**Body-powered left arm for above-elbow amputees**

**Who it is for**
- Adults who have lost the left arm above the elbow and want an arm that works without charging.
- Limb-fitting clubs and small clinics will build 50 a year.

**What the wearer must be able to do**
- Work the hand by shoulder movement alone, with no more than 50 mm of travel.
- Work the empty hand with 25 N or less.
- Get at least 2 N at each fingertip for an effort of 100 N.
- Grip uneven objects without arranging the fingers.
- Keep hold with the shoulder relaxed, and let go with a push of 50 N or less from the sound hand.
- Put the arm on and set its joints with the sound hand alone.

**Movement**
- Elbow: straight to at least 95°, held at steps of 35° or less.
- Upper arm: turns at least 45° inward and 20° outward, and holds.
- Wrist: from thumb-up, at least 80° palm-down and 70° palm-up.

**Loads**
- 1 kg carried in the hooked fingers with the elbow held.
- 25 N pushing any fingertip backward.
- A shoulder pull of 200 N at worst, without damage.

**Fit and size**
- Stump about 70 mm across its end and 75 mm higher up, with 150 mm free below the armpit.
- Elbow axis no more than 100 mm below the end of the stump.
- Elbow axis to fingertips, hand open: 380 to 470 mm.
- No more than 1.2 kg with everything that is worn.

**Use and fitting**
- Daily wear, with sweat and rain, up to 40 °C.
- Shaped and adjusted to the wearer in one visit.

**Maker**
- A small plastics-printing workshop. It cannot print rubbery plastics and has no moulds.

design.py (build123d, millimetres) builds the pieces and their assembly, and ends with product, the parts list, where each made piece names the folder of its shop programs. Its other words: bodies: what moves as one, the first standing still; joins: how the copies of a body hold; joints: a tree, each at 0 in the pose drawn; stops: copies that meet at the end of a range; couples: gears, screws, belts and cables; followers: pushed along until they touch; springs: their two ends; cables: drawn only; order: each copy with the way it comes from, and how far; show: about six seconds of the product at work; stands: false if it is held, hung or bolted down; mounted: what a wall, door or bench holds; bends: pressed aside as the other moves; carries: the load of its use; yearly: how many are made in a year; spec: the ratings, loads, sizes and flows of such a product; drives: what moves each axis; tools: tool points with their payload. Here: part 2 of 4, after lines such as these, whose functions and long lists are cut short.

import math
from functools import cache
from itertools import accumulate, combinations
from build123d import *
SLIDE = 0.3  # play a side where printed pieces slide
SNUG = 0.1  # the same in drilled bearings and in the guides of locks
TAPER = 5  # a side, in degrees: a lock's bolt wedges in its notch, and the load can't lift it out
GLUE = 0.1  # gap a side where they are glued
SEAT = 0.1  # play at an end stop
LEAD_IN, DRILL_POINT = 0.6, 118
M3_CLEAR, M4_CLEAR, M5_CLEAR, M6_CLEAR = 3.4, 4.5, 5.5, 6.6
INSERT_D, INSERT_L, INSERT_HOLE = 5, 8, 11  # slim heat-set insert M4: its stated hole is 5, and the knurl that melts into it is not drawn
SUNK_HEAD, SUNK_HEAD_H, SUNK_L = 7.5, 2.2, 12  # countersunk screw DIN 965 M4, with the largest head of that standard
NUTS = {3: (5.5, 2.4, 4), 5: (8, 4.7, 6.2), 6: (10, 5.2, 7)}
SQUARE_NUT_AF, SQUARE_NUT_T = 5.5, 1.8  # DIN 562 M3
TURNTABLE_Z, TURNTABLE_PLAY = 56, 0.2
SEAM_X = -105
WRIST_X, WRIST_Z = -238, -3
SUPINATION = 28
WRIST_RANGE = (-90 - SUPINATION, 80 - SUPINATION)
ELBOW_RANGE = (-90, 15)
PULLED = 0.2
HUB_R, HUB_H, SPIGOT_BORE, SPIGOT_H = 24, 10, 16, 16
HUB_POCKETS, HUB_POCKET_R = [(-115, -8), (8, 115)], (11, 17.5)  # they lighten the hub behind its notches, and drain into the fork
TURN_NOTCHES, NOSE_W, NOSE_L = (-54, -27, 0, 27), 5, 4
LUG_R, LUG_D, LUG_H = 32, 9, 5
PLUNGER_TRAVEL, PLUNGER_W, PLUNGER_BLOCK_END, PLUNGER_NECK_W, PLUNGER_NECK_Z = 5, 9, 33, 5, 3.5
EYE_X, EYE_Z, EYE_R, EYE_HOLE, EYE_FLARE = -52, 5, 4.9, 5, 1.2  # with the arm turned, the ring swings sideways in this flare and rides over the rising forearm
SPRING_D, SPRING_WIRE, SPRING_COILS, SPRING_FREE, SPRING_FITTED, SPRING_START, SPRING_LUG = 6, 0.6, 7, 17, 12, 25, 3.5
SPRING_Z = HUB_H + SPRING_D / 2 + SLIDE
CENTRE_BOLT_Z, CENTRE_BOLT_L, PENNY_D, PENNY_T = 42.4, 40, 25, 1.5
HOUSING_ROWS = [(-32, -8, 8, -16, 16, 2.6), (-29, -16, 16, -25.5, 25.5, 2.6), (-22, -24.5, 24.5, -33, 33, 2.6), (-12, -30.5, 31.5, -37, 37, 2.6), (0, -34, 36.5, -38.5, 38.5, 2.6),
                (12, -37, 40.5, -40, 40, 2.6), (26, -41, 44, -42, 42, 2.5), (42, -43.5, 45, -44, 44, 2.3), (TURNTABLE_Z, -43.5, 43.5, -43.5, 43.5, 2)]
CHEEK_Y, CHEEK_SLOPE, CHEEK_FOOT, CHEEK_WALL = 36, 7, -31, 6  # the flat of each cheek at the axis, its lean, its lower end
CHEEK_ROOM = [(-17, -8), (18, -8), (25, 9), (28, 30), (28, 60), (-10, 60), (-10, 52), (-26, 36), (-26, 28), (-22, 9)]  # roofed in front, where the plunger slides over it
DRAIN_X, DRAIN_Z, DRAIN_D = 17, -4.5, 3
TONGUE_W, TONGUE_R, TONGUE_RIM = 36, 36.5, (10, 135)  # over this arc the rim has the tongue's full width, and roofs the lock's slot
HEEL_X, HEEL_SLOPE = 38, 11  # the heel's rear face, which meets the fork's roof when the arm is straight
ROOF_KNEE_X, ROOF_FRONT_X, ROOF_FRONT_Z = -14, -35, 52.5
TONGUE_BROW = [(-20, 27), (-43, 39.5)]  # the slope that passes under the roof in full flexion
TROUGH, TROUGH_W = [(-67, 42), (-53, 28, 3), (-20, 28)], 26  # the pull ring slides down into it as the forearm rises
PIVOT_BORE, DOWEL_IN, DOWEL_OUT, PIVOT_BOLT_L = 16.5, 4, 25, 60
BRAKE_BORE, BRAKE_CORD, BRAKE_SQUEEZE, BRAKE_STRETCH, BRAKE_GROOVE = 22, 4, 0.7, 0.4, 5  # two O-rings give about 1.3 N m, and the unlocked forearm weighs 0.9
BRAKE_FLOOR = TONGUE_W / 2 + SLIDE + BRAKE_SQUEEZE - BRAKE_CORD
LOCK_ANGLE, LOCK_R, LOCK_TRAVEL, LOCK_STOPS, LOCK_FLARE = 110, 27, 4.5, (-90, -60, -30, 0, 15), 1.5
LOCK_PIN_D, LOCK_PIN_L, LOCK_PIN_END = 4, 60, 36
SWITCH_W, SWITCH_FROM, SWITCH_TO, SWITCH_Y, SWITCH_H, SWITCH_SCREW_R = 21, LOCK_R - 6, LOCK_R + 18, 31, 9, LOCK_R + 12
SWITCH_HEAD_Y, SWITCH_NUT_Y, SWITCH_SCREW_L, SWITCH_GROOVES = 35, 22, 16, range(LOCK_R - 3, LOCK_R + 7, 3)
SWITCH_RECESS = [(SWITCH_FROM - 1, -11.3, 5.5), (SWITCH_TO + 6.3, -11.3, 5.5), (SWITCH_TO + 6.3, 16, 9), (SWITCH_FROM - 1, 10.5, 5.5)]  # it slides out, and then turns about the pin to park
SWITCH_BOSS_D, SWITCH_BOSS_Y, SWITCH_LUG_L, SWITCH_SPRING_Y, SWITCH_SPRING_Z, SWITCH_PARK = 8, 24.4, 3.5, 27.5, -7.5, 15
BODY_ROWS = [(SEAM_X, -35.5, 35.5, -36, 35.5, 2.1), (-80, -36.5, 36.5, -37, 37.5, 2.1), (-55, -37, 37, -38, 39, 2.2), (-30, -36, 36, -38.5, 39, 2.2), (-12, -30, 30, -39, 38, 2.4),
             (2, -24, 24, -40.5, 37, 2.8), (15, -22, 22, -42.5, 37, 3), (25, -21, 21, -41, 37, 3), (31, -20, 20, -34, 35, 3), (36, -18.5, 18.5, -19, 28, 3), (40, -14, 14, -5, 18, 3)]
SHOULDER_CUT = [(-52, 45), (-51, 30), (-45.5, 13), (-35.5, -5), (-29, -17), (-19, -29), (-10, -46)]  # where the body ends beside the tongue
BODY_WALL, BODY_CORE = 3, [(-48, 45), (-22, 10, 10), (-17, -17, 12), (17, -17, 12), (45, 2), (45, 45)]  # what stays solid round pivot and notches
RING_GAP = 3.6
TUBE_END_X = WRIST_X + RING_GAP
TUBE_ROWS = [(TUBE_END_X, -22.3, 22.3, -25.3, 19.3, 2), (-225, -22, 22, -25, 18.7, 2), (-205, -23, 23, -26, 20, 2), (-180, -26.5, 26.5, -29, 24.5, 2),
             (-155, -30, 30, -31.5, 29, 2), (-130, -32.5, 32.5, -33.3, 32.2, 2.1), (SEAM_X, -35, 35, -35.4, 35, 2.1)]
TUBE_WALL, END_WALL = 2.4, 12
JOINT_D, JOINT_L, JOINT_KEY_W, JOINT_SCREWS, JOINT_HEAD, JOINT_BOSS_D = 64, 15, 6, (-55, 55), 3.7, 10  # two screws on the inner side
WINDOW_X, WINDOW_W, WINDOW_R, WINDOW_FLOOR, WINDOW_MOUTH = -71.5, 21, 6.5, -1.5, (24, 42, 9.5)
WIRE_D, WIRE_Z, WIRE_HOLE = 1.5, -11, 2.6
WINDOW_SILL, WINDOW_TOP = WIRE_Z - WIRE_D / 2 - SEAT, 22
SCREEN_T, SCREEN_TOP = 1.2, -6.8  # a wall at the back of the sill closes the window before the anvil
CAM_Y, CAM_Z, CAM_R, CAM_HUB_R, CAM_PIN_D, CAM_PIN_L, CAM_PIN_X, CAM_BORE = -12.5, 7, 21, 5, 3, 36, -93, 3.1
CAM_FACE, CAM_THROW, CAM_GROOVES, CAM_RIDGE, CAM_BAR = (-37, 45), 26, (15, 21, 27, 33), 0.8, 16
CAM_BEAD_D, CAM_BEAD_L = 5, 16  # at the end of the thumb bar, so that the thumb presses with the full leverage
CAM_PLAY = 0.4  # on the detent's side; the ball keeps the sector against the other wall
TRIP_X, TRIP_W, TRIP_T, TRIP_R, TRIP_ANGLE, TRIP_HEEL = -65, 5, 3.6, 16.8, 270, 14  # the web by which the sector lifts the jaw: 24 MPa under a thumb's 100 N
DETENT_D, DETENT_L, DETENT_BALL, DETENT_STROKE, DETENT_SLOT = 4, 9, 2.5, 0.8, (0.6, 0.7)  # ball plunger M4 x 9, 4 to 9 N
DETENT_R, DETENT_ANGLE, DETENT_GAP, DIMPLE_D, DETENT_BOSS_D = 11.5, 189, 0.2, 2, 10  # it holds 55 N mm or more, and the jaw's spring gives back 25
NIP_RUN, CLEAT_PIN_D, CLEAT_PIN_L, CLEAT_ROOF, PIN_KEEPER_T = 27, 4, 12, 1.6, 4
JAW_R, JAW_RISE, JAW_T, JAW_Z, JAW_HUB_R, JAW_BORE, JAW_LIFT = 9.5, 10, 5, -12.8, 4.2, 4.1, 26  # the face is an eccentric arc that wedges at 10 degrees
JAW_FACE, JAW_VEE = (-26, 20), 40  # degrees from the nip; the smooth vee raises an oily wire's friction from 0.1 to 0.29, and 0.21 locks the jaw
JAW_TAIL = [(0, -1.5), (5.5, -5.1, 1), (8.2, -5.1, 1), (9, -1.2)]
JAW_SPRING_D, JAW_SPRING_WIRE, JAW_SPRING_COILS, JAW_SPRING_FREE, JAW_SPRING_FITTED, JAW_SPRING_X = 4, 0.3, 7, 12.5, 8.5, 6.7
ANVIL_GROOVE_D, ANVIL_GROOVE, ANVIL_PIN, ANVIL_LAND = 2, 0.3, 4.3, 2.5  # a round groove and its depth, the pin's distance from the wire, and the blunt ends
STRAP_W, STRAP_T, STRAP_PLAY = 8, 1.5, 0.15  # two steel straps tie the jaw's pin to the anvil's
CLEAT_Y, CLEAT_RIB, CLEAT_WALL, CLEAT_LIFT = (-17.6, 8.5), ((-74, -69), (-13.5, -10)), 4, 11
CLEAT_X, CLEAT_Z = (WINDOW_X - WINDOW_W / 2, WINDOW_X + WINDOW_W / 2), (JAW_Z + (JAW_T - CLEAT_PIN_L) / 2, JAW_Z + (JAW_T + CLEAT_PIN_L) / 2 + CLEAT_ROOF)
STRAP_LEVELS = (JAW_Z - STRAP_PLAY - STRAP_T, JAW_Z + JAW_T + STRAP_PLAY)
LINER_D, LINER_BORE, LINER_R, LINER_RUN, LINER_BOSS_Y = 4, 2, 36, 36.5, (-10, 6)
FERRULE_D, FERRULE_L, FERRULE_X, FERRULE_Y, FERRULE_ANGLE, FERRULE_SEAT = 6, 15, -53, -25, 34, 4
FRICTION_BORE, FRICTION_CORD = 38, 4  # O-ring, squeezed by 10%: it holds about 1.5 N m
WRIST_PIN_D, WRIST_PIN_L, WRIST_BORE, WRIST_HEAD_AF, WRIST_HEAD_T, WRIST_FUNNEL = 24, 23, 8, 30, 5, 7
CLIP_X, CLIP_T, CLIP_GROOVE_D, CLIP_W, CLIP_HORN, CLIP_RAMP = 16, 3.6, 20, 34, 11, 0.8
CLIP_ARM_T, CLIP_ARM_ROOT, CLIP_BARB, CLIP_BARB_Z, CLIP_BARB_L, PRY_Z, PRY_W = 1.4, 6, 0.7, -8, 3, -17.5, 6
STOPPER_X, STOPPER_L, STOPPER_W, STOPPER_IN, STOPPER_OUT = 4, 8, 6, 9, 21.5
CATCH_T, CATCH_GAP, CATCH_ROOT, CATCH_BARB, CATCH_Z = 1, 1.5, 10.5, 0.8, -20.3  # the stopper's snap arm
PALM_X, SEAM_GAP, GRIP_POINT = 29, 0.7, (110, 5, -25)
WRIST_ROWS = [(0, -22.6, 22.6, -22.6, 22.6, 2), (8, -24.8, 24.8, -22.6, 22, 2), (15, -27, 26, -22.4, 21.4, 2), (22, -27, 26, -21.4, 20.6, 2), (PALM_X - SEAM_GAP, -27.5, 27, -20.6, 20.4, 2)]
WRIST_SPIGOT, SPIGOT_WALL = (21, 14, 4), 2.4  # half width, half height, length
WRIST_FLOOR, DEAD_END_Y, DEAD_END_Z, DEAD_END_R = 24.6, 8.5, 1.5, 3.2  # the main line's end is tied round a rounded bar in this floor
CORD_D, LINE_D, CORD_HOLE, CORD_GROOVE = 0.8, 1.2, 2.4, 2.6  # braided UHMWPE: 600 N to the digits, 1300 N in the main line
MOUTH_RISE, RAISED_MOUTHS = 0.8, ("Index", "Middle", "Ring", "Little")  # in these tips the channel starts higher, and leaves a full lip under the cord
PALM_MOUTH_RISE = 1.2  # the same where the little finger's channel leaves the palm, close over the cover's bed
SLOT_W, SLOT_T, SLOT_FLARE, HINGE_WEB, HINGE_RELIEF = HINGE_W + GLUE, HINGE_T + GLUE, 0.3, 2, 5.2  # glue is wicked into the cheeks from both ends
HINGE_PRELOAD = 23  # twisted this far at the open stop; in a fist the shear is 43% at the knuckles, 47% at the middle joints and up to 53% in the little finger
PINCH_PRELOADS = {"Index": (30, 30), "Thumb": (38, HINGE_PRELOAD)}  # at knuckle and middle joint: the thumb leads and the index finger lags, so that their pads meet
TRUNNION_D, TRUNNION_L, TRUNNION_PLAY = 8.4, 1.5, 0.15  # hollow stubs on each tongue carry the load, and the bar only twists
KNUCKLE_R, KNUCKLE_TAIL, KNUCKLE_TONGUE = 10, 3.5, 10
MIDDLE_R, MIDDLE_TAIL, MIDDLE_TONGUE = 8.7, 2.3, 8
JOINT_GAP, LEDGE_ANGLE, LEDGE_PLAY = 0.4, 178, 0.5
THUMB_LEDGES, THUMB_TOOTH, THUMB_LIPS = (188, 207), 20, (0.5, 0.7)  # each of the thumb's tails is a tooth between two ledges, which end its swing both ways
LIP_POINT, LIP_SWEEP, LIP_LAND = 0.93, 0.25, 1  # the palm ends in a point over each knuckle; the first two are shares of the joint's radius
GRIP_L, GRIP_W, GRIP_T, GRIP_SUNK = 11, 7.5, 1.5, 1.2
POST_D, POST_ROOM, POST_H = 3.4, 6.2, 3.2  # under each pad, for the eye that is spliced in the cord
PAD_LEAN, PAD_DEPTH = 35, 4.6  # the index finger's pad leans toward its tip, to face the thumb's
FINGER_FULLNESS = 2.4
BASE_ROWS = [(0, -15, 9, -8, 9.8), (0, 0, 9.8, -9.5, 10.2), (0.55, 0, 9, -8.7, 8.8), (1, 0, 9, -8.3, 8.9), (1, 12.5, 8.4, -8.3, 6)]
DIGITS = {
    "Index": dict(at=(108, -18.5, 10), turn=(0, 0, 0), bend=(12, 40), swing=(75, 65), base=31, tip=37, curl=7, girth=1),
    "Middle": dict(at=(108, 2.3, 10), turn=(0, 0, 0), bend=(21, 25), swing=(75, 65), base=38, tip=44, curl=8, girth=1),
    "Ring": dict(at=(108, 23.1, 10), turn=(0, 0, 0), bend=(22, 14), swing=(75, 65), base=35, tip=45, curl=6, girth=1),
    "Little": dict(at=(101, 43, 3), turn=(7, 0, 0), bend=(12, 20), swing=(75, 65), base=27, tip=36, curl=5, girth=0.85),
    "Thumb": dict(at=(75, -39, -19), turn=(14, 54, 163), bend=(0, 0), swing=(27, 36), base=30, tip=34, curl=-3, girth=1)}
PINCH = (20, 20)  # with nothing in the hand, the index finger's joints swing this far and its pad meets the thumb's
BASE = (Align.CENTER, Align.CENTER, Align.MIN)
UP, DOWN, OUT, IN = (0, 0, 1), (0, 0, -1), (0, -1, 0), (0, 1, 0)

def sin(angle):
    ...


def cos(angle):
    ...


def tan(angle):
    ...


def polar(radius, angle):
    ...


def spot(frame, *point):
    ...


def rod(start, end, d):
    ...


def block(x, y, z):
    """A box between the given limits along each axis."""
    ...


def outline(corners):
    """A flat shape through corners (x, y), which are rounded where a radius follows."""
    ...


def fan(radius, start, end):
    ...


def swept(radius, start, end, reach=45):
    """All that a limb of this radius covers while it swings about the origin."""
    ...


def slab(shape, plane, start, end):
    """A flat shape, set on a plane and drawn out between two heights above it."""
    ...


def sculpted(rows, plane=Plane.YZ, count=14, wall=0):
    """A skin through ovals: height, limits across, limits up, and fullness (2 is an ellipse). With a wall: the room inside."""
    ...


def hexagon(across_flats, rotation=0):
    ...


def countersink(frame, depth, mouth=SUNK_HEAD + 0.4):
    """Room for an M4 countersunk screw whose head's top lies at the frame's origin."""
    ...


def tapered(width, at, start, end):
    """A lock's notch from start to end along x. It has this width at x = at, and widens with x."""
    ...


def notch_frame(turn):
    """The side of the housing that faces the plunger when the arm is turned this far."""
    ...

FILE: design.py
@cache
def make_plunger():
    """Locks the turn of the upper arm: the spring wedges its tapered nose into a notch of the hub."""
    low, high = 0.1, HUB_H - 0.1
    with BuildPart() as plunger:
        with BuildSketch(Plane.XY.offset(low)):
            tip, root = NOSE_W / 2 - (NOSE_L - LEAD_IN) * tan(TAPER), NOSE_W / 2 + tan(TAPER)
            side = [(NOSE_L - HUB_R, tip - LEAD_IN), (NOSE_L - HUB_R - LEAD_IN, tip), (-HUB_R - 1, root), (-HUB_R - 1, PLUNGER_W / 2), (-PLUNGER_BLOCK_END, PLUNGER_W / 2)]
            add(outline([*side, *((x, -y) for x, y in reversed(side))]))
        extrude(amount=high - low)
        add(block((-SPRING_START, SPRING_LUG - SPRING_START), (-NOSE_W / 2, NOSE_W / 2), (high, SPRING_Z + SPRING_D / 2)))  # the spring bears on this lug
        with BuildSketch(Plane.XZ):
            Polygon((-PLUNGER_BLOCK_END, high), (EYE_X, high), (EYE_X, PLUNGER_NECK_Z), (-PLUNGER_BLOCK_END, PLUNGER_NECK_Z), align=None)
            with Locations((EYE_X, EYE_Z)):
                Circle(EYE_R)
                Circle(EYE_HOLE / 2, mode=Mode.SUBTRACT)
        extrude(amount=PLUNGER_NECK_W / 2, both=True)
        chamfer([e for e in plunger.edges().filter_by(GeomType.CIRCLE) if e.is_closed], EYE_FLARE)
    return plunger.part


def make_coil(d, wire, length):
    with BuildPart() as spring:
        with BuildSketch():
            Circle(d / 2)
            Circle(d / 2 - wire, mode=Mode.SUBTRACT)
        extrude(amount=length)
    return spring.part


@cache
def make_plunger_spring():
    """One drives the plunger home, and one the elbow's lock pin."""
    return make_coil(SPRING_D, SPRING_WIRE, SPRING_FITTED)


# ================================================================ elbow and forearm, about the elbow axis
LOCK = Rot(0, -LOCK_ANGLE, 0)  # x runs outward along the lock's slots
FERRULE = Pos(FERRULE_X, FERRULE_Y, WIRE_Z) * Rot(0, 0, -FERRULE_ANGLE)  # x runs back along the housing
CAM = Pos(WINDOW_X, CAM_Y, CAM_Z)
NIP = FERRULE * Pos(-NIP_RUN, 0, 0)  # on the wire, where the jaw meets it
JAW_PIVOT = spot(NIP, -JAW_R * tan(JAW_RISE), JAW_R, JAW_Z - WIRE_Z)
JAW_CENTRE, NIP_ANGLE = polar(JAW_R * tan(JAW_RISE), -FERRULE_ANGLE), -90 - FERRULE_ANGLE  # of its face, seen from the pivot
CLEAT_PINS = [Vector(p.X, p.Y, CLEAT_Z[0]) for p in (JAW_PIVOT, spot(NIP, 0, -ANVIL_PIN, 0))]  # the jaw's pivot, and the anvil's
STRAP_SPAN = (CLEAT_PINS[1] - CLEAT_PINS[0]).length
ANVIL = NIP * Pos(0, 0, JAW_Z - WIRE_Z)
DETENT = CAM * Pos(CAM_PLAY - DETENT_GAP - WINDOW_W / 2, DETENT_R * cos(DETENT_ANGLE), DETENT_R * sin(DETENT_ANGLE)) * Rot(0, 90, 0)  # at the plunger's nose; z points to the sector
JAW_SPRING = Pos(JAW_PIVOT + (JAW_SPRING_X, JAW_TAIL[-1][1], JAW_T / 2))
LINER = FERRULE * Pos(-LINER_RUN, -LINER_R, 0) * Rot(0, 0, 90)  # at the centre of its bend; x points to where it starts
ELBOW_ENTRY = Vector(-1, 0, -1).normalized()
WRIST = Pos(WRIST_X, 0, WRIST_Z) * Rot(SUPINATION, 0, 0) * Location(Plane((0, 0, 0), x_dir=(-1, 0, 0), z_dir=(0, -1, 0)))
ACROSS = Plane((0, 0, 0), x_dir=(1, 0, 0), z_dir=(0, 1, 0))  # heights run toward the inner side


def lock_seat(end):
    """The tapered seat of the lock pin, from its round floor out to this radius."""
    centre, width = LOCK_R - LEAD_IN, LOCK_PIN_D / cos(TAPER)
    r = (width / 2 + 0.02 - LEAD_IN * tan(TAPER)) * cos(TAPER)
    with BuildSketch() as seat:
        with BuildLine():
            flank, mouth = Vector(centre, 0) + polar(r, 90 + TAPER), r / cos(TAPER) + (end - centre) * tan(TAPER)
            ThreePointArc(flank, (centre - r, 0), (flank.X, -flank.Y))
            Polyline(flank, (end, mouth), (end, -mouth), (flank.X, -flank.Y))
        make_face()
    return seat.sketch


def lock_slot():
    """In both cheeks. The pin wedges at its inner end and stops at its outer one."""
    out, half = LOCK_R + LOCK_TRAVEL, LOCK_PIN_D / 2 + (LOCK_TRAVEL + 0.5) * tan(TAPER)
    centre = out + LOCK_PIN_D / 2 + SEAT - half
    with BuildSketch() as slot:
        add(lock_seat(centre))
        with Locations((centre, 0)):
            Circle(half)
    return slot.sketch


def lock_notch(stop):
    """In the tongue, with a lead-in toward each neighbour. The thinnest tooth between two is 3 thick and widens into their round floors: 1.3 MPa for each N m on the elbow."""
    out, half = LOCK_R + LOCK_TRAVEL, LOCK_PIN_D / 2 / cos(TAPER) + 0.02 + tan(TAPER)
    first, last = ((out, side * half) if stop == end else (out - LOCK_PIN_D / 2, side * (half + LOCK_FLARE)) for side, end in zip((-1, 1), ELBOW_RANGE))
    with BuildSketch() as notch:
        add(lock_seat(LOCK_R + 1))
        add(outline([(LOCK_R + 1, -half), first, last, (LOCK_R + 1, half)]))
    return notch.sketch


def switch_pocket():
    """Room in the cheek for the switch's boss, its lug and the spring."""
    start = LOCK_R - SWITCH_LUG_L - 1
    with BuildSketch() as pocket:
        with Locations((LOCK_R + (LOCK_TRAVEL - 1) / 2, 0)):
            SlotCenterToCenter(LOCK_TRAVEL + 1, SWITCH_BOSS_D + 2 * SLIDE)
        with Locations((start, -SWITCH_SPRING_Z)):
            Rectangle(LOCK_R + SPRING_FITTED - start, SPRING_D + 2 * SLIDE, align=(Align.MIN, Align.CENTER))
            Rectangle(LOCK_R + LOCK_TRAVEL + 3 - start, -SWITCH_SPRING_Z, align=(Align.MIN, Align.MAX))
    return pocket.sketch


def screw_track():
    """The switch screw's slot ends in a hook. The spring pushes off centre and swings the switch into it, where it stays until it is pressed sideways."""
    with BuildSketch() as track:
        with BuildLine():
            hook = CenterArc((LOCK_R + LOCK_TRAVEL, 0), SWITCH_SCREW_R - LOCK_R, 0, SWITCH_PARK)
        SlotArc(hook, M3_CLEAR)
        with Locations((SWITCH_SCREW_R + (LOCK_TRAVEL - SLIDE) / 2, 0)):
            SlotCenterToCenter(LOCK_TRAVEL + SLIDE, M3_CLEAR)
    return track.sketch


def nut_track():
    """The square nut follows the screw between walls 5.8 apart, and can't turn anywhere: it is 7.8 across its corners."""
    reach, half = SWITCH_SCREW_R - LOCK_R, SQUARE_NUT_AF / 2 + TRUNNION_PLAY
    corner = math.degrees(math.atan2(half, reach + half))
    with BuildSketch() as track:
        with Locations((LOCK_R + LOCK_TRAVEL, 0)):
            add(fan(math.hypot(reach + half, half), -corner, SWITCH_PARK + corner))
            Circle(reach - half, mode=Mode.SUBTRACT)
            with Locations(polar(reach, SWITCH_PARK)):
                Rectangle(2 * half, 2 * half, rotation=SWITCH_PARK)
        with Locations((SWITCH_SCREW_R + (LOCK_TRAVEL - SLIDE) / 2, 0)):
            Rectangle(LOCK_TRAVEL + SLIDE + 2 * half, 2 * half)
    return track.sketch


@cache
def make_elbow_housing():
    """The fork of the elbow. Its hub carries the cuff, and its inner cheek the lock switch."""
    gap, top = TONGUE_W / 2 + SLIDE, TURNTABLE_Z
    roof = [(x, HEEL_X + SEAT - x * tan(HEEL_SLOPE)) for x in (60, ROOF_KNEE_X)]
    with BuildPart() as housing:
        add(sculpted(HOUSING_ROWS, Plane.XY, count=16))
        with BuildSketch(Plane.YZ):  # the flats of the cheeks
            side = [(CHEEK_Y + z * tan(CHEEK_SLOPE), z) for z in (CHEEK_FOOT, top + 1)]
            Polygon(*side, *((-y, z) for y, z in reversed(side)), align=None)
        extrude(amount=60, both=True, mode=Mode.INTERSECT)
        add(slab(outline([(-60, -50), (60, -50), *roof, (ROOF_FRONT_X, ROOF_FRONT_Z), (-60, ROOF_FRONT_Z)]), Plane.XZ, -gap, gap), mode=Mode.SUBTRACT)
        add(rod((0, -50, 0), (0, 50, 0), PIVOT_BORE), mode=Mode.SUBTRACT)
        with BuildPart(mode=Mode.SUBTRACT):  # both cheeks are hollow from above, but for the lock's seats
            add(sculpted([*HOUSING_ROWS[3:-1], (top + 1, *HOUSING_ROWS[-1][1:])], Plane.XY, count=8, wall=CHEEK_WALL))
            add(slab(outline(CHEEK_ROOM), Plane.XZ, -50, 50), mode=Mode.INTERSECT)
            Box(120, 2 * gap + CHEEK_WALL, 150, mode=Mode.SUBTRACT)
            r = PIVOT_BORE / 2
            add([rod((0, -50, 0), (0, 50, 0), PIVOT_BORE + 9), block((-r - 4, r + 4), (-50, 50), (-20, 0)), block((-50, 12), (0, 50), (-20, ROOF_FRONT_Z))], mode=Mode.SUBTRACT)
            add(block((0, LOCK_R + LOCK_TRAVEL + 5), (-SWITCH_Y, 0), (-6, 6)).moved(LOCK), mode=Mode.SUBTRACT)
        add(rod((DRAIN_X, -gap - CHEEK_WALL, DRAIN_Z), (DRAIN_X, gap + CHEEK_WALL, DRAIN_Z), DRAIN_D), mode=Mode.SUBTRACT)  # an opening at the foot of each
        track, ramp = BRAKE_BORE / 2 + BRAKE_CORD + 1, gap + BRAKE_SQUEEZE + SEAT  # leads the O-rings in between the cheeks
        side = [(track, gap), (track + 3, ramp), (60, ramp)]
        add(slab(outline([*side, *((x, -y) for x, y in reversed(side))]), Plane((0, 0, 0), x_dir=ELBOW_ENTRY, z_dir=ELBOW_ENTRY.cross(Vector(IN))), -track, track), mode=Mode.SUBTRACT)
        with BuildSketch(Plane.XZ):  # hub and spigot
            r, crown = SPIGOT_BORE / 2 - SNUG, top + SPIGOT_H + 2 * TURNTABLE_PLAY
            Polygon((0, top - 3), (HUB_R - 3, top - 3), (HUB_R, top), (HUB_R, top + HUB_H - LEAD_IN), (HUB_R - LEAD_IN, top + HUB_H),
                    (r, top + HUB_H), (r, crown - LEAD_IN), (r - LEAD_IN, crown), (0, crown), align=None)
        revolve(axis=Axis.Z)
        add(rod((LUG_R, 0, top), (LUG_R, 0, top + LUG_H), LUG_D))
        for turn in TURN_NOTCHES:
            add(slab(tapered(NOSE_W, HUB_R, HUB_R - NOSE_L - 1, HUB_R + 1), Plane(notch_frame(turn)), top, top + HUB_H), mode=Mode.SUBTRACT)
        with BuildSketch():
            for start, end in HUB_POCKETS:
                add(fan(HUB_POCKET_R[1], start, end))
            Circle(HUB_POCKET_R[0], mode=Mode.SUBTRACT)
            fillet(vertices(), 2)
        extrude(amount=crown, mode=Mode.SUBTRACT)
        add(rod((0, 0, 0), (0, 0, crown), M6_CLEAR), mode=Mode.SUBTRACT)
        add(slab(hexagon(NUTS[6][0] + 0.3), Plane.XY, 0, CENTRE_BOLT_Z), mode=Mode.SUBTRACT)
        lock = Plane(LOCK * Location(ACROSS))  # the lock pin bears in both cheeks
        for shape, start, end in ((lock_slot(), LOCK_PIN_END - LOCK_PIN_L - 0.5, 50), (switch_pocket(), SWITCH_BOSS_Y - SLIDE, 50), (screw_track(), gap, 50),
                                  (nut_track(), gap, SWITCH_NUT_Y + SEAT), (outline(SWITCH_RECESS), SWITCH_Y - SEAT, 50)):
            add(slab(shape, lock, start, end), mode=Mode.SUBTRACT)
    return housing.part


@cache
def make_elbow_switch():
    """Draws the lock pin out of the tongue's notches, against a spring"""
    top = SWITCH_Y + SWITCH_H
    with BuildPart() as switch:
        with BuildSketch(ACROSS.offset(SWITCH_Y)):
            with Locations(((SWITCH_FROM + SWITCH_TO) / 2, 0)):
                RectangleRounded(SWITCH_TO - SWITCH_FROM, SWITCH_W, 5)
        extrude(amount=SWITCH_H)
        chamfer(switch.faces().sort_by(Axis.Y)[-1].edges(), 1)
        add(rod((LOCK_R, SWITCH_BOSS_Y, 0), (LOCK_R, SWITCH_Y, 0), SWITCH_BOSS_D))
        add(block((LOCK_R - SWITCH_LUG_L, LOCK_R), (SWITCH_BOSS_Y, SWITCH_Y), (SWITCH_SPRING_Z - SPRING_D / 2, 0)))  # the spring bears on this lug
        add([rod((x, top, -SWITCH_W), (x, top, SWITCH_W), 1.6) for x in SWITCH_GROOVES], mode=Mode.SUBTRACT)
        add(rod((LOCK_R, SWITCH_BOSS_Y, 0), (LOCK_R, LOCK_PIN_END, 0), LOCK_PIN_D + GLUE), mode=Mode.SUBTRACT)
        add(rod((SWITCH_SCREW_R, SWITCH_Y, 0), (SWITCH_SCREW_R, top, 0), M3_CLEAR), mode=Mode.SUBTRACT)
        add(rod((SWITCH_SCREW_R, SWITCH_HEAD_Y, 0), (SWITCH_SCREW_R, top, 0), 6.5), mode=Mode.SUBTRACT)
    return switch.part


@cache
def make_elbow_dowel():
    """A stub axle. The pivot bolt clamps the pair to the tongue, and they turn in the cheeks, whose bores leave room for an 8 mm socket."""
    length = DOWEL_OUT - DOWEL_IN
    with BuildPart() as dowel:
        Cylinder(PIVOT_BORE / 2 - SNUG, length, align=BASE)
        chamfer(dowel.edges().filter_by(GeomType.CIRCLE), LEAD_IN)
        Hole(M5_CLEAR / 2)
    return dowel.part

def window(play=0):
    """The grip lock's pocket, seen from the outer side."""
    with BuildSketch() as shape:
        with Locations((WINDOW_X, (WINDOW_SILL + WINDOW_TOP) / 2)):
            RectangleRounded(WINDOW_W - 2 * play, WINDOW_TOP - WINDOW_SILL - 2 * play, WINDOW_R + play)
    return shape.sketch


def liner_section(d, bore=0):
    with BuildSketch(Plane.XZ) as section:
        with Locations((LINER_R, 0)):
            Circle(d / 2)
            if bore:
                Circle(bore / 2, mode=Mode.SUBTRACT)
    return section.sketch


def make_liner(d=LINER_D, bore=LINER_BORE):
    """Turns the wire from the ferrule's slant to the forearm's axis."""
    with BuildPart() as liner:
        revolve(liner_section(d, bore), Axis.Z, FERRULE_ANGLE)
    return liner.part


def on_liner(angle):
    return LINER * Rot(0, 0, angle) * Pos(LINER_R, 0, 0)


def joint_screw_frame(angle):
    """On the tube's spigot, z outward."""
    return Pos(SEAM_X + JOINT_L / 2, 0, 0) * Rot(angle - 90, 0, 0) * Pos(0, 0, JOINT_D / 2)


def trough(wall=0):
    """Room for the pull ring in the top of the tongue, grown by a wall."""
    corners = [(x - wall * tan(22.5), z - wall, *(r + wall for r in rounded)) for x, z, *rounded in TROUGH]
    with BuildSketch() as shape:
        add(outline([*corners, (corners[-1][0], corners[0][1])]))
        Circle(TONGUE_R - wall, mode=Mode.SUBTRACT)
    return slab(shape.sketch, Plane.XZ, -TROUGH_W / 2 - wall, TROUGH_W / 2 + wall)


def forearm_room(beside):
    """The body is hollow from its mouth to the heel, but for the box of the grip lock and the cable stop"""
    mouth, r, inner = SEAM_X + JOINT_L, JOINT_D / 2 - 1 + BODY_WALL, TONGUE_W / 2 - BODY_WALL
    with BuildPart() as room:
        add(sculpted([(mouth - 1, -r, r, -r, r, 2), *BODY_ROWS[1:8]], count=12, wall=BODY_WALL))
        shoulder = Pos(-1.2 * BODY_WALL, 0) * beside
        add(slab(shoulder, Plane.XZ, inner, 50) + slab(shoulder, Plane.XZ, -50, -inner) + slab(outline(BODY_CORE), Plane.XZ, -50, 50), mode=Mode.SUBTRACT)
        box, floor = (CLEAT_X[0] - CLEAT_WALL, CLEAT_X[1] + CLEAT_WALL), CLEAT_Z[0] - BODY_WALL
        add(block(box, (-50, WINDOW_FLOOR + BODY_WALL), (floor, WINDOW_TOP + BODY_WALL)), mode=Mode.SUBTRACT)
        add(block(box, (-50, CLEAT_Y[1] + BODY_WALL), (floor, CAM_Z + CLEAT_LIFT - 2)), mode=Mode.SUBTRACT)
        add(block((WINDOW_X, 0), (-50, -inner), (WIRE_Z - FERRULE_D, WIRE_Z + FERRULE_D)), mode=Mode.SUBTRACT)
        add(rod(CAM.position, (CAM_PIN_X + CAM_PIN_L + 2, CAM_Y, CAM_Z), 3 * CAM_PIN_D), mode=Mode.SUBTRACT)
        add(rod(DETENT.position, spot(DETENT, 0, 0, -2 * DETENT_L), DETENT_BOSS_D), mode=Mode.SUBTRACT)
        add(trough(BODY_WALL), mode=Mode.SUBTRACT)
    return room.part


@cache
def make_forearm_body():
    """Carries the elbow's tongue with its heel and lock notches, the cable stop and the grip lock."""
    half = TONGUE_W / 2
    with BuildPart() as body:
        add(sculpted(BODY_ROWS, count=22))
        add(slab(fan(TONGUE_R + 1, *TONGUE_RIM), Plane.XZ, -half - 1, half + 1))
        with BuildSketch(Plane.XZ):
            Circle(TONGUE_R)
            Polygon((SEAM_X - 1, 45), (SEAM_X - 1, -50), (HEEL_X - 50 * tan(HEEL_SLOPE), -50), (HEEL_X - 8 * tan(HEEL_SLOPE), -8), (TONGUE_R - 0.5, 4), (0, 10), *TONGUE_BROW, (TONGUE_BROW[-1][0], 45), align=None)
        extrude(amount=50, both=True, mode=Mode.INTERSECT)
        beside = outline([SHOULDER_CUT[0], *((x, z, 25) for x, z in SHOULDER_CUT[1:-1]), SHOULDER_CUT[-1], (60, -46), (60, 45)])
        add(slab(beside, Plane.XZ, half, 50) + slab(beside, Plane.XZ, -50, -half), mode=Mode.SUBTRACT)
        add(forearm_room(beside), mode=Mode.SUBTRACT)
        add(trough(), mode=Mode.SUBTRACT)
        add([rod((0, side * DOWEL_IN, 0), (0, side * 50, 0), PIVOT_BORE) for side in (-1, 1)] + [rod((0, -50, 0), (0, 50, 0), M5_CLEAR)], mode=Mode.SUBTRACT)
        for side in (-1, 1):  # the O-rings are stretched over their grooves' inner walls
            with BuildSketch(Plane.XZ.offset(side * BRAKE_FLOOR)):
                Circle((BRAKE_BORE + BRAKE_STRETCH) / 2 + BRAKE_GROOVE)
                Circle((BRAKE_BORE + BRAKE_STRETCH) / 2, mode=Mode.SUBTRACT)
            extrude(amount=side * BRAKE_CORD, mode=Mode.SUBTRACT)
        with BuildSketch(Plane.XZ):  # the lock pin travels in the arc and drops into a notch
            first, last = (LOCK_ANGLE + angle for angle in ELBOW_RANGE)
            with BuildLine():
                arc = CenterArc((0, 0), LOCK_R + LOCK_TRAVEL, first, last - first - 0.4)
            SlotArc(arc, LOCK_PIN_D + 2 * SLIDE)
            for stop in LOCK_STOPS:
                add(lock_notch(stop), rotation=LOCK_ANGLE + stop)
        extrude(amount=50, both=True, mode=Mode.SUBTRACT)
        add(rod((SEAM_X, 0, 0), (SEAM_X + JOINT_L, 0, 0), JOINT_D + 2 * GLUE), mode=Mode.SUBTRACT)
        add(block((SEAM_X, SEAM_X + JOINT_L), (-JOINT_KEY_W / 2 - GLUE, JOINT_KEY_W / 2 + GLUE), (0, JOINT_D / 2 + 1.4)), mode=Mode.SUBTRACT)
        add([countersink(joint_screw_frame(angle) * Pos(0, 0, JOINT_HEAD), SUNK_L) for angle in JOINT_SCREWS], mode=Mode.SUBTRACT)
        add(block((SEAM_X, CLEAT_X[0]), LINER_BOSS_Y, (WIRE_Z - LINER_D - 0.5, WIRE_Z + LINER_D + 0.5)))
        with BuildSketch(Plane.XZ.offset(25)):  # the window's flared mouth
            add(window())
        with BuildSketch(Plane.XZ.offset(38)):
            with Locations((WINDOW_X, CAM_Z)):
                RectangleRounded(*WINDOW_MOUTH)
        loft(mode=Mode.SUBTRACT)
        add(slab(window(), Plane.XZ, -WINDOW_FLOOR, 25), mode=Mode.SUBTRACT)
        add(block(CLEAT_X, (CLEAT_Y[0] - SLIDE, CLEAT_Y[1] + SLIDE), (CLEAT_Z[0], CAM_Z - CAM_HUB_R + CLEAT_LIFT + SLIDE)), mode=Mode.SUBTRACT)
        add(block((CLEAT_X[0], TRIP_X - TRIP_W / 2 - SLIDE), (CLEAT_Y[0] - SLIDE - SCREEN_T, CLEAT_Y[0] - SLIDE), (WINDOW_SILL, SCREEN_TOP)))
        add(rod((SEAM_X, CAM_Y, CAM_Z), (CAM_PIN_X + CAM_PIN_L + SLIDE, CAM_Y, CAM_Z), CAM_PIN_D + 2 * SNUG), mode=Mode.SUBTRACT)  # the pin's end stands out, for pliers
        add(rod(DETENT.position, spot(DETENT, 0, 0, -DETENT_L), INSERT_D), mode=Mode.SUBTRACT)
        r = FERRULE_D / 2
        add(rod(FERRULE.position, spot(FERRULE, FERRULE_SEAT + 1, 0, 0), FERRULE_D + GLUE), mode=Mode.SUBTRACT)
        add(block((FERRULE_SEAT, 40), (-20, r + SLIDE), (-r - SLIDE, r + SLIDE)).moved(FERRULE), mode=Mode.SUBTRACT)
        add(rod(FERRULE.position, NIP.position, WIRE_HOLE), mode=Mode.SUBTRACT)
        start, end = on_liner(0).position, on_liner(FERRULE_ANGLE).position  # the liner goes in from the window, up to a shoulder
        add([rod(NIP.position, start, LINER_D + SLIDE), make_liner(LINER_D + SLIDE, 0).moved(LINER), rod(end, (SEAM_X, end.Y, end.Z), WIRE_HOLE + 0.4)], mode=Mode.SUBTRACT)
    return body.part


@cache
def make_grip_lock():
    """A ridged thumb sector.  Pushed down, it rolls the jaw off a dry wire: with about 47 N if the lock holds 100."""
    top, bottom = 180 - CAM_FACE[1], 180 - CAM_FACE[0]
    middle, side_face = (top + bottom) / 2, Plane.YZ.offset(CAM_PLAY - WINDOW_W / 2)
    with BuildPart() as lock:
        with BuildSketch(side_face):
            add(fan(CAM_R, top, bottom))
            fillet(vertices().sort_by(Axis.X)[:2], 0.6)
            Circle(CAM_HUB_R)
            with Locations([polar(CAM_R, middle + side * step) for side in (-1, 1) for step in CAM_GROOVES]):
                Circle(CAM_RIDGE, mode=Mode.SUBTRACT)
        extrude(amount=WINDOW_W - CAM_PLAY - SEAT)
        crest = Plane((0, 0, 0), x_dir=(1, 0, 0), z_dir=(0, cos(middle), sin(middle)))
        for height, width, length in ((CAM_R - 1.5, WINDOW_W - 3, 8), (CAM_R + CAM_BAR, CAM_BEAD_L - 3, 3)):  # the thumb bar
            with BuildSketch(crest.offset(height)):
                Rectangle(width, length)
        loft()
        add(rod(*(crest.from_local_coords((side * CAM_BEAD_L / 2, 0, CAM_R + CAM_BAR)) for side in (-1, 1)), CAM_BEAD_D))
        with BuildSketch(Plane.YZ.offset(TRIP_X - WINDOW_X)):  # the lifting finger and its web
            tip = polar(TRIP_R, TRIP_ANGLE)
            with Locations(tip / 2):
                SlotCenterToCenter(TRIP_R, TRIP_T, rotation=TRIP_ANGLE)
            add(outline([(0, 0), polar(TRIP_HEEL, bottom - 5), tip + polar(TRIP_T / 2, TRIP_ANGLE - 60), tip]))
        extrude(amount=TRIP_W / 2, both=True)
        for throw in (0, CAM_THROW):  # its corners clear the pocket's at both ends of the throw, and there the detent's ball drops into a dimple
            add(slab(window(0.05), Plane.XZ, -20, 60)[0].moved(Rot(-throw, 0, 0) * CAM.inverse()), mode=Mode.INTERSECT)
            add(Solid.make_cone(DIMPLE_D / 2, 0.2, DIMPLE_D / 2 - 0.2, Plane(side_face.from_local_coords(polar(DETENT_R, DETENT_ANGLE - throw)), z_dir=(1, 0, 0))), mode=Mode.SUBTRACT)
        add(rod((-WINDOW_W, 0, 0), (WINDOW_W, 0, 0), CAM_BORE), mode=Mode.SUBTRACT)
    return lock.part


def jaw_outline():
    first, last = (NIP_ANGLE + angle for angle in JAW_FACE)
    with BuildSketch() as shape:
        Circle(JAW_HUB_R)
        with Locations(JAW_CENTRE):
            add(fan(JAW_R, first, last))
        add(outline([(0, 0), JAW_CENTRE + polar(JAW_R, first), JAW_CENTRE]))
        add(outline([*JAW_TAIL, (0, JAW_TAIL[-1][1])]))
        fillet([corner for corner in vertices() if abs(Vector(corner).length - JAW_HUB_R) < 0.01], 0.6)
    return shape.sketch


def jaw_vee():
    """Depth and half width of the jaw's groove, in which the wire sinks to its middle."""
    depth = WIRE_D / 2 / sin(JAW_VEE / 2)
    return depth, depth * tan(JAW_VEE / 2)


@cache
def make_lock_jaw():
    """A cam cleat without teeth. Its groove meets the wire ahead of its pivot, so that the fingers' pull rolls it tighter and the shoulder's passes"""
    (depth, half), level = jaw_vee(), WIRE_Z - JAW_Z
    first, last = NIP_ANGLE + JAW_FACE[0] - 15, NIP_ANGLE + JAW_FACE[1] + 5
    with BuildPart() as jaw:
        with BuildSketch():
            add(jaw_outline())
            Circle(JAW_BORE / 2, mode=Mode.SUBTRACT)
        extrude(amount=JAW_T)
        with BuildSketch(Plane(JAW_CENTRE + (0, 0, level), x_dir=polar(1, first), z_dir=polar(1, first - 90))):
            Polygon((JAW_R - depth, 0), (JAW_R + depth, -2 * half), (JAW_R + depth, 2 * half), align=None)
        revolve(axis=Axis(JAW_CENTRE, UP), revolution_arc=last - first, mode=Mode.SUBTRACT)
    return jaw.part


def anvil_outline():
    """It fills the front corner of the pocket, whose walls key it and take the wire's pull. x runs along the wire."""
    left, front, face = CLEAT_X[0] + SNUG, CLEAT_Y[0], ANVIL_GROOVE - WIRE_D / 2
    corner = spot(NIP.inverse(), left, front, WIRE_Z)
    rise = face - ANVIL_LAND - corner.Y
    back, ahead = corner.X - rise * tan(FERRULE_ANGLE), corner.X + rise / tan(FERRULE_ANGLE)
    return outline([(corner.X, corner.Y, 2), (ahead, face - ANVIL_LAND), (ahead, face), (back, face), (back, face - ANVIL_LAND)])


@cache
def make_anvil():
    """Backs the wire with a long round groove"""
    centre, level = (ANVIL_GROOVE_D - WIRE_D) / 2, WIRE_Z - JAW_Z
    with BuildPart() as anvil:
        with BuildSketch():
            add(anvil_outline())
            with Locations((0, -ANVIL_PIN)):
                Circle(JAW_BORE / 2, mode=Mode.SUBTRACT)
        extrude(amount=JAW_T)
        add(rod((-WINDOW_W, centre, level), (WINDOW_W, centre, level), ANVIL_GROOVE_D), mode=Mode.SUBTRACT)
    return anvil.part


@cache
def make_cleat_strap():
    """One lies above jaw and anvil and one below, so that the pinch stays in steel"""
    with BuildPart() as strap:
        with BuildSketch():
            with Locations((STRAP_SPAN / 2, 0)):
                SlotCenterToCenter(STRAP_SPAN, STRAP_W)
            with Locations((0, 0), (STRAP_SPAN, 0)):
                Circle(CLEAT_PIN_D / 2, mode=Mode.SUBTRACT)
        extrude(amount=STRAP_T)
    return strap.part


@cache
def make_cleat_block():
    """Carries the two pins and the jaw's spring. It lifts out through the window once the sector is off"""
    left, right = CLEAT_X[0] + SNUG, CLEAT_X[1] - SNUG
    slot, spring, half = (STRAP_LEVELS[0] - STRAP_PLAY, STRAP_LEVELS[1] + STRAP_T + STRAP_PLAY), JAW_SPRING.position, JAW_SPRING_D / 2 + SLIDE
    with BuildPart() as cleat:
        add(block((left, right), CLEAT_Y, CLEAT_Z))
        chamfer(cleat.faces().sort_by(Axis.Z)[-1].edges().sort_by(Axis.Y)[0], CLEAT_ROOF)  # clears the sector
        chamfer(cleat.faces().sort_by(Axis.Z)[0].edges(), 0.4)
        add(block(*CLEAT_RIB, (CLEAT_Z[1], CAM_Z - CAM_HUB_R - SLIDE)))  # the sector's hub keeps the block down by this rib
        add(block((left, right), (CLEAT_Y[0], JAW_PIVOT.Y + JAW_HUB_R + 2 * SLIDE), slot), mode=Mode.SUBTRACT)
        add(block((spring.X - half, right), (spring.Y + JAW_SPRING_D, CLEAT_Y[1]), CLEAT_Z))  # guides the spring
        add(block((spring.X - half, spring.X + half), (CLEAT_Y[0], spring.Y + JAW_SPRING_FITTED), (spring.Z - half, spring.Z + half)), mode=Mode.SUBTRACT)
        add(block((TRIP_X - TRIP_W / 2 - SLIDE, right), (CLEAT_Y[0], spring.Y - 0.5), (slot[0], CLEAT_Z[1])), mode=Mode.SUBTRACT)
        for pin in CLEAT_PINS:  # each is shut in between the drill's cone and the pocket's floor, and a drift reaches it from above
            with BuildSketch(Plane(pin, x_dir=(1, 0, 0), z_dir=OUT)):
                r, top = CLEAT_PIN_D / 2, CLEAT_PIN_L + CLEAT_ROOF
                Polygon((0, 0), (r, 0), (r, CLEAT_PIN_L), (r / 2, CLEAT_PIN_L + r / 2 / tan(DRILL_POINT / 2)), (r / 2, top), (0, top), align=None)
            revolve(axis=Axis(pin, UP), mode=Mode.SUBTRACT)
    return cleat.part


@cache
def make_jaw_spring():
    return make_coil(JAW_SPRING_D, JAW_SPRING_WIRE, JAW_SPRING_FITTED)


@cache
def make_forearm_tube():
    r, floor = JOINT_D / 2, TUBE_END_X + END_WALL
    room = [(floor + WRIST_HEAD_T, *TUBE_ROWS[1][1:]), *TUBE_ROWS[2:-1], (SEAM_X - 5, -r, r, -r, r, 2), (SEAM_X + JOINT_L + 1, -r, r, -r, r, 2)]
    with BuildPart() as tube:
        with BuildSketch(Plane.YZ.offset(SEAM_X)):  # keyed spigot
            Circle(r)
            Rectangle(JOINT_KEY_W, r + 1.2, align=(Align.CENTER, Align.MIN))
        extrude(amount=JOINT_L - 0.5)
        chamfer(tube.faces().sort_by(Axis.X)[-1].edges(), LEAD_IN)
        add(sculpted(TUBE_ROWS, count=12))
        add(sculpted(room, count=16, wall=TUBE_WALL), mode=Mode.SUBTRACT)
        for angle in JOINT_SCREWS:  # bosses for the inserts, on 45 degree brackets
            frame, half, deep = joint_screw_frame(angle), JOINT_BOSS_D / 2, INSERT_HOLE + 1
            add(slab(outline([(half, -1), (half, -deep), (-half, -deep), (-half - deep + 1, -1)]), Plane(frame * Location(Plane.XZ)), -half, half))
            add(rod(spot(frame, 0, 0, -INSERT_HOLE), spot(frame, 0, 0, 1), INSERT_D), mode=Mode.SUBTRACT)
        with BuildSketch(Plane((CAM_PIN_X - SLIDE, 0, WRIST_Z), x_dir=(0, CAM_Y, CAM_Z - WRIST_Z), z_dir=(0, CAM_Z - WRIST_Z, -CAM_Y))):
            tip = WRIST_HEAD_AF / 2 + 2 * SLIDE  # this fin keeps the grip lock's pin in, and lets the wrist pin's head pass
            Polygon((tip, 0), (r, 0), (r, tip - r - 2), (tip, -2), align=None)
        extrude(amount=PIN_KEEPER_T / 2, both=True)
        add(rod((TUBE_END_X, 0, WRIST_Z), (floor, 0, WRIST_Z), WRIST_PIN_D + 0.3), mode=Mode.SUBTRACT)
        shoulder = -RING_GAP - END_WALL
        add(slab(hexagon(WRIST_HEAD_AF + 0.3), Plane(WRIST * Location(Plane.YZ)), shoulder - WRIST_HEAD_T - 1, shoulder), mode=Mode.SUBTRACT)
    return tube.part


# ================================================================ wrist
@cache
def make_wrist_pin():
    """Keyed and glued in the forearm by its head. The hand turns on it, and the main line runs through it"""
    shoulder, r, bore = -RING_GAP - END_WALL, WRIST_PIN_D / 2, WRIST_BORE / 2
    with BuildPart() as pin:
        add(slab(hexagon(WRIST_HEAD_AF), Plane.YZ, shoulder - WRIST_HEAD_T, shoulder))
        with BuildSketch():
            Polygon((shoulder, 0), (WRIST_PIN_L, 0), (WRIST_PIN_L, r - 1), (WRIST_PIN_L - 1, r), (CLIP_X + CLIP_T, r), (CLIP_X + CLIP_T, CLIP_GROOVE_D / 2),
                    (CLIP_X - 0.2, CLIP_GROOVE_D / 2), (CLIP_X - 0.2, r), (shoulder, r), align=None)
        revolve(axis=Axis.X)
        with BuildSketch():  # the bore flares at both ends, and leads a new wire in
            back = shoulder - WRIST_HEAD_T
            Polygon((back, 0), (WRIST_PIN_L, 0), (WRIST_PIN_L, bore + 1.5), (WRIST_PIN_L - 3, bore), (back + WRIST_FUNNEL + 2, bore), (back, bore + WRIST_FUNNEL), align=None)
        revolve(axis=Axis.X, mode=Mode.SUBTRACT)
        with BuildSketch(Plane.YZ.offset(STOPPER_X - SLIDE)):  # the arc in which the stopper runs
            last, first = (270 - angle for angle in WRIST_RANGE)
            add(fan(2 * r, first, last))
            for angle in (first, last):
                Rectangle(2 * r, STOPPER_W + 2 * SEAT, rotation=angle, align=(Align.MIN, Align.CENTER))
            Circle(STOPPER_IN - SLIDE, mode=Mode.SUBTRACT)
        extrude(amount=STOPPER_L + 3 * SLIDE, mode=Mode.SUBTRACT)
    return pin.part


@cache
def make_retention_ring():
    """A fork that goes in from the palm side, astride the pin's groove. Its ramps draw the hand against the O-ring"""
    half, r = CLIP_W / 2, CLIP_GROOVE_D / 2 + TRUNNION_PLAY
    slit, arm = half - 2 * CLIP_ARM_T, half - CLIP_ARM_T
    with BuildPart() as ring:
        with BuildSketch(Plane.YZ.offset(CLIP_X)):
            side = [(slit, -30), (slit, CLIP_ARM_ROOT), (arm, CLIP_ARM_ROOT), (arm, -30), (half, -30), (half, CLIP_BARB_Z), (half + CLIP_BARB, CLIP_BARB_Z), (half + CLIP_BARB, CLIP_BARB_Z + 1),
                    (half, CLIP_BARB_Z + CLIP_BARB_L), (half, CLIP_HORN - 2), (half - LEAD_IN, CLIP_HORN), (r + LEAD_IN, CLIP_HORN), (r, CLIP_HORN - 2), (r, 0)]
            add(outline([*side, *((-y, z) for y, z in reversed(side))]))
            Circle(r, mode=Mode.SUBTRACT)
        extrude(amount=CLIP_T)
        face = CLIP_X + CLIP_T
        add(slab(outline([(face, CLIP_ARM_ROOT), (face, CLIP_HORN), (face - CLIP_RAMP, CLIP_HORN)]), Plane.XZ, -half, half), mode=Mode.SUBTRACT)
        add(block((face - 1.6, face), (-PRY_W / 2, PRY_W / 2), (PRY_Z - 1.6, PRY_Z)), mode=Mode.SUBTRACT)  # with the arms pinched, a screwdriver levers it out here
        add(sculpted(WRIST_ROWS, count=8), mode=Mode.INTERSECT)
    return ring.part


@cache
def make_wrist_stopper():
    """Snaps into the wrist piece, runs in the pin's arc and ends the wrist's travel"""
    arm = STOPPER_L - CATCH_T
    with BuildPart() as stopper:
        with BuildSketch(Plane.XZ):
            Polygon((0, -STOPPER_IN), (0, -STOPPER_OUT), (arm - CATCH_GAP, -STOPPER_OUT), (arm - CATCH_GAP, -CATCH_ROOT), (arm, -CATCH_ROOT), (arm, -STOPPER_OUT), (STOPPER_L, -STOPPER_OUT),
                    (STOPPER_L, CATCH_Z), (STOPPER_L + CATCH_BARB, CATCH_Z), (STOPPER_L + CATCH_BARB, CATCH_Z + 1), (STOPPER_L, CATCH_Z + 2.8), (STOPPER_L, -STOPPER_IN), align=None)
        extrude(amount=STOPPER_W / 2, both=True)
        chamfer(stopper.faces().sort_by(Axis.Z)[-1].edges(), 0.3)
    return stopper.part


@cache
def make_wrist_piece():
    width, height, length = WRIST_SPIGOT
    with BuildPart() as wrist:
        add(sculpted(WRIST_ROWS, count=8))
        with BuildSketch(Plane.YZ.offset(PALM_X - SEAM_GAP)):  # the palm seats on this land, which leaves a fine groove
            Ellipse(WRIST_ROWS[-1][2] - 1.5, WRIST_ROWS[-1][4] - 1.5)
        extrude(amount=SEAM_GAP)
        with BuildSketch(Plane.YZ.offset(PALM_X)):
            Ellipse(width, height)
            Ellipse(width - SPIGOT_WALL, height - SPIGOT_WALL, mode=Mode.SUBTRACT)
        extrude(amount=length)
        collar = SLIDE - RING_GAP
        add(rod((collar, 0, 0), (0, 0, 0), FRICTION_BORE))  # centres the O-ring
        with BuildSketch():  # the pin's bore, and the line's passage
            r, bore = WRIST_PIN_D / 2 + 0.2, WRIST_BORE / 2
            Polygon((collar, 0), (PALM_X, 0), (PALM_X, bore + 1), (PALM_X - 1, bore), (WRIST_FLOOR, bore), (WRIST_FLOOR, r), (collar + LEAD_IN, r), (collar, r + LEAD_IN), align=None)
        revolve(axis=Axis.X, mode=Mode.SUBTRACT)
        add(Solid.make_torus(DEAD_END_R, CORD_HOLE / 2, Plane(((WRIST_FLOOR + PALM_X) / 2, DEAD_END_Y, DEAD_END_Z), z_dir=IN)), mode=Mode.SUBTRACT)
        slot, half = (CLIP_X - 0.05, CLIP_X + CLIP_T + 0.25), CLIP_W / 2 + TRUNNION_PLAY  # the retention ring's slot, its barbs' recesses, and notches for pliers and screwdriver
        add([block(slot, (-half, half), (-30, CLIP_HORN + SLIDE)), block(slot, (-half - CLIP_BARB, half + CLIP_BARB), (CLIP_BARB_Z - SEAT, CLIP_BARB_Z + CLIP_BARB_L)),
             block(slot, (-half - 2, half + 2), (-30, CLIP_BARB_Z - 4)), block((CLIP_X, slot[1] + 3), (-PRY_W / 2, PRY_W / 2), (-30, PRY_Z))], mode=Mode.SUBTRACT)
        half = STOPPER_W / 2 + GLUE
        add(block((STOPPER_X - GLUE, STOPPER_X + STOPPER_L + GLUE), (-half, half), (-30, 0)), mode=Mode.SUBTRACT)
        wall = STOPPER_X + STOPPER_L  # the barb's recess, and a notch through which a small screwdriver frees it
        add([block((wall, wall + CATCH_BARB + SLIDE), (-half, half), (CATCH_Z - SEAT, CATCH_Z + 3)), block((wall, wall + 1.6), (-1, 1), (-30, CATCH_Z + 3))], mode=Mode.SUBTRACT)
    return wrist.part


# ================================================================ fingers and thumb: x along the segment, y along its hinges, z out of its back
def knuckle(name):
    """The frame of a digit's first joint in the palm, before it bends."""
    splay, pitch, roll = DIGITS[name]["turn"]
    return Pos(DIGITS[name]["at"]) * Rot(0, 0, splay) * Rot(0, pitch, 0) * Rot(roll, 0, 0)


def closing(name, joint):
    """How far a joint swings from the open to the shut empty hand."""
    return (PINCH if name == "Index" else DIGITS[name]["swing"])[joint]


def base_frame(name, pulled=PULLED):
    return knuckle(name) * Rot(0, DIGITS[name]["bend"][0] + (pulled - PULLED) * closing(name, 0), 0)


def middle_joint(name, pulled=PULLED):
    return base_frame(name, pulled) * Pos(DIGITS[name]["base"], 0, 0)


def tip_frame(name, pulled=PULLED):
    return middle_joint(name, pulled) * Rot(0, DIGITS[name]["bend"][1] + (pulled - PULLED) * closing(name, 1), 0)


def facing_back(x):
    return Plane((x, 0, 0), x_dir=(-1, 0, 0), z_dir=(0, 1, 0))


def joint_sizes(name, joint):
    """Radius, radius of the tongue's tail, tongue width, and the bend as it stands, open and shut."""
    digit = DIGITS[name]
    r, tail, tongue = (size * digit["girth"] for size in ((KNUCKLE_R, KNUCKLE_TAIL, KNUCKLE_TONGUE), (MIDDLE_R, MIDDLE_TAIL, MIDDLE_TONGUE))[joint])
    bend, swing = digit["bend"][joint], digit["swing"][joint]
    return r, r + tail, tongue, bend, bend - PULLED * swing, bend + (1 - PULLED) * swing


def hinge_twist(name, joint):
    preload = PINCH_PRELOADS[name][joint] if name in PINCH_PRELOADS else HINGE_PRELOAD
    return preload + PULLED * DIGITS[name]["swing"][joint]


def ledge_angle(name, joint):
    """Where a tail lies in its fork when the hand is open."""
    return THUMB_LEDGES[joint] if name == "Thumb" else LEDGE_ANGLE


def hinge_slot(plane, angle, stations):
    """A bar's slot along a joint's axis. Stations: the height above the plane, and whether the slot flares there to lead the bar's nose in."""
    side = [(height, SLOT_T / 2 + flared * SLOT_FLARE) for height, flared in stations]
    across = Plane(plane.origin, x_dir=plane.z_dir, z_dir=plane.x_dir * cos(angle) + plane.y_dir * sin(angle))
    return slab(outline([*side, *((height, -half) for height, half in reversed(side))]), across, -SLOT_W / 2, SLOT_W / 2)


def fork_hinge_slot(name, joint, plane, start, end):
    floor = joint_sizes(name, joint)[2] / 2 + TRUNNION_L + SLIDE
    return hinge_slot(plane, 90, [(start, False), (-floor - SLOT_FLARE, False), (-floor, True), (floor, True), (floor + SLOT_FLARE, False), (end, False)])

def tongue_cuts(name, joint, plane):
    """What turns the end of a base segment into a tongue. Its tail meets a ledge in the fork when the hand is open, and the thumb's a second one in the pinch."""
    r, tail, tongue, bend, opened, shut = joint_sizes(name, joint)
    end = ledge_angle(name, joint) + opened
    with BuildSketch() as beyond:
        Rectangle(2 * tail, 4 * tail, align=(Align.MAX, Align.CENTER))
        Circle(r, mode=Mode.SUBTRACT)
        add(fan(tail, end - THUMB_TOOTH if name == "Thumb" else 80, end), mode=Mode.SUBTRACT)
    with BuildSketch() as groove:  # the cord's way round the joint
        with Locations((r + 1, -0.35 * r)):
            Rectangle(3 * r, r, align=(Align.MAX, Align.MAX))
        Circle(0.55 * r, mode=Mode.SUBTRACT)
    cheek, stub, web = swept(r + JOINT_GAP, min(170, 180 + opened), 180 + shut, 2.5 * r), tongue / 2 + TRUNNION_L, HINGE_WEB / 2
    with BuildSketch() as flank:
        add(cheek)
        Circle(TRUNNION_D / 2, mode=Mode.SUBTRACT)
    cuts = [slab(beyond.sketch, plane, -20, 20), slab(groove.sketch, plane, -CORD_GROOVE / 2, CORD_GROOVE / 2)]
    cuts += [slab(shape, plane, side * start, side * end) for side in (-1, 1) for shape, start, end in ((flank.sketch, tongue / 2, stub), (cheek, stub, 20))]
    cuts.append([rod(plane.origin + plane.z_dir * side * web, plane.origin + plane.z_dir * side * tongue, HINGE_RELIEF) for side in (-1, 1)])  # the bar twists freely in these
    cuts.append(hinge_slot(plane, 90 + bend - hinge_twist(name, joint), [(-web, True), (SLOT_FLARE - web, False), (web - SLOT_FLARE, False), (web, True)]))
    return cuts


def fork_slot(name, joint, plane):
    r, tail, tongue, _, opened, shut = joint_sizes(name, joint)
    ledge = ledge_angle(name, joint)
    with BuildSketch() as slot:
        add(swept(r + JOINT_GAP, -shut, 30, 2.5 * r))
        if name == "Thumb":  # the fork's lip reaches over the tooth, and ends blunt
            add(fan(tail + JOINT_GAP, ledge - THUMB_TOOTH - (shut - opened) - LEDGE_PLAY, ledge + LEDGE_PLAY))
            Rectangle(THUMB_LIPS[joint] * r, 2 * r, align=(Align.MAX, Align.MIN))
        else:
            add(fan(tail + JOINT_GAP, 30, ledge + LEDGE_PLAY))
        if joint:  # a tip's lip under the tongue ends blunt
            Rectangle(0.7 * r, 2 * r, align=Align.MAX)
    with BuildSketch() as seat:  # the trunnions slide in from the cheeks' ends, and the cord draws them home
        Circle(TRUNNION_D / 2 + TRUNNION_PLAY)
        Rectangle(r + JOINT_GAP, TRUNNION_D + 2 * TRUNNION_PLAY, align=(Align.MIN, Align.CENTER))
    half = tongue / 2 + SLIDE
    return slab(slot.sketch, plane, -half, half) + slab(seat.sketch, plane, -half - TRUNNION_L, half + TRUNNION_L)


def knuckle_point(name):
    """Cuts the palm's lip over a finger's tail back to a blunt point."""
    r, tail, tongue, *_ = joint_sizes(name, 0)
    half, point, corner = tongue / 2 + SLIDE, -LIP_POINT * r, -(LIP_POINT + LIP_SWEEP) * r
    side = [(0, half), (corner, half), (corner, half - LIP_LAND)]
    return slab(outline([*side, (point, 0, 3), *((x, -y) for x, y in reversed(side))]), Plane(knuckle(name)), 1, 2 * r)


def fork_end(r, step=0):
    """What lies before a fork's round cheeks, and under them as far back as step."""
    with BuildSketch() as beyond:
        Polygon((0, 3 * r), (0, -r), (-step, -r), (-step, -3 * r), (3 * r, -3 * r), (3 * r, 3 * r), align=None) if step else Rectangle(3 * r, 6 * r, align=(Align.MIN, Align.CENTER))
        Circle(r, mode=Mode.SUBTRACT)
    return beyond.sketch


def cord_mouth(name, joint, side):
    """Where the cord enters a segment, seen from the joint: ahead of it (1) or behind it (-1)."""
    r = joint_sizes(name, joint)[0]
    rise = MOUTH_RISE if name in RAISED_MOUTHS and (joint, side) == (1, 1) else 0
    if (name, joint, side) == ("Little", 0, -1):
        rise = PALM_MOUTH_RISE
    return Vector(side * (r + 1), 0, rise - 0.58 * r)


def make_base_segment(name):
    digit = DIGITS[name]
    length, girth, drop = digit["base"], digit["girth"], 0.2 * digit["bend"][0]
    rows = [(share * length + past * girth, -w * girth, w * girth, low * girth, (high - drop * (past < 0)) * girth, FINGER_FULLNESS) for share, past, w, low, high in BASE_ROWS]
    with BuildPart() as segment:
        add(sculpted(rows, count=9))
        for cut in tongue_cuts(name, 0, Plane.XZ) + tongue_cuts(name, 1, facing_back(length)):
            add(cut, mode=Mode.SUBTRACT)
        start, end = cord_mouth(name, 0, 1), cord_mouth(name, 1, -1) + (length, 0, 0)
        run = (end - start).normalized()
        add(rod(start - run, end + run, CORD_HOLE), mode=Mode.SUBTRACT)
    return segment.part


def fingertip(name):
    """The frame on the axis of the fingertip, under the middle of the nail."""
    digit = DIGITS[name]
    return Pos(0.79 * digit["tip"], 0, -0.72 * digit["curl"]) * Rot(0, math.degrees(math.atan(2.2 * digit["curl"] / digit["tip"])), 0)


def grip_frame(name):
    """The floor of the grip pad's recess, z outward. The thumb's pad lies flat on the index finger's in the pinch."""
    if name == "Thumb":
        return tip_frame(name, 1).inverse() * tip_frame("Index", 1) * grip_frame("Index") * Pos(0, 0, 2 * GRIP_T) * Rot(180, 0, 0)
    if name == "Index":
        return fingertip(name) * Pos(1.5, 0, 0) * Rot(0, -PAD_LEAN, 0) * Pos(0, 0, -PAD_DEPTH) * Rot(180, 0, 0)
    return fingertip(name) * Pos(-1, 0, GRIP_SUNK - 6.6 * DIGITS[name]["girth"]) * Rot(180, 0, 0)


def post_frame(name):
    """On the post's axis, where the cord's eye lies; x points the way that the cord leaves."""
    mouth = spot(grip_frame(name).inverse(), *cord_mouth(name, 1, 1))
    return grip_frame(name) * Pos(0, 0, CORD_D - POST_H) * Rot(0, 0, math.degrees(math.atan2(mouth.Y, mouth.X)))
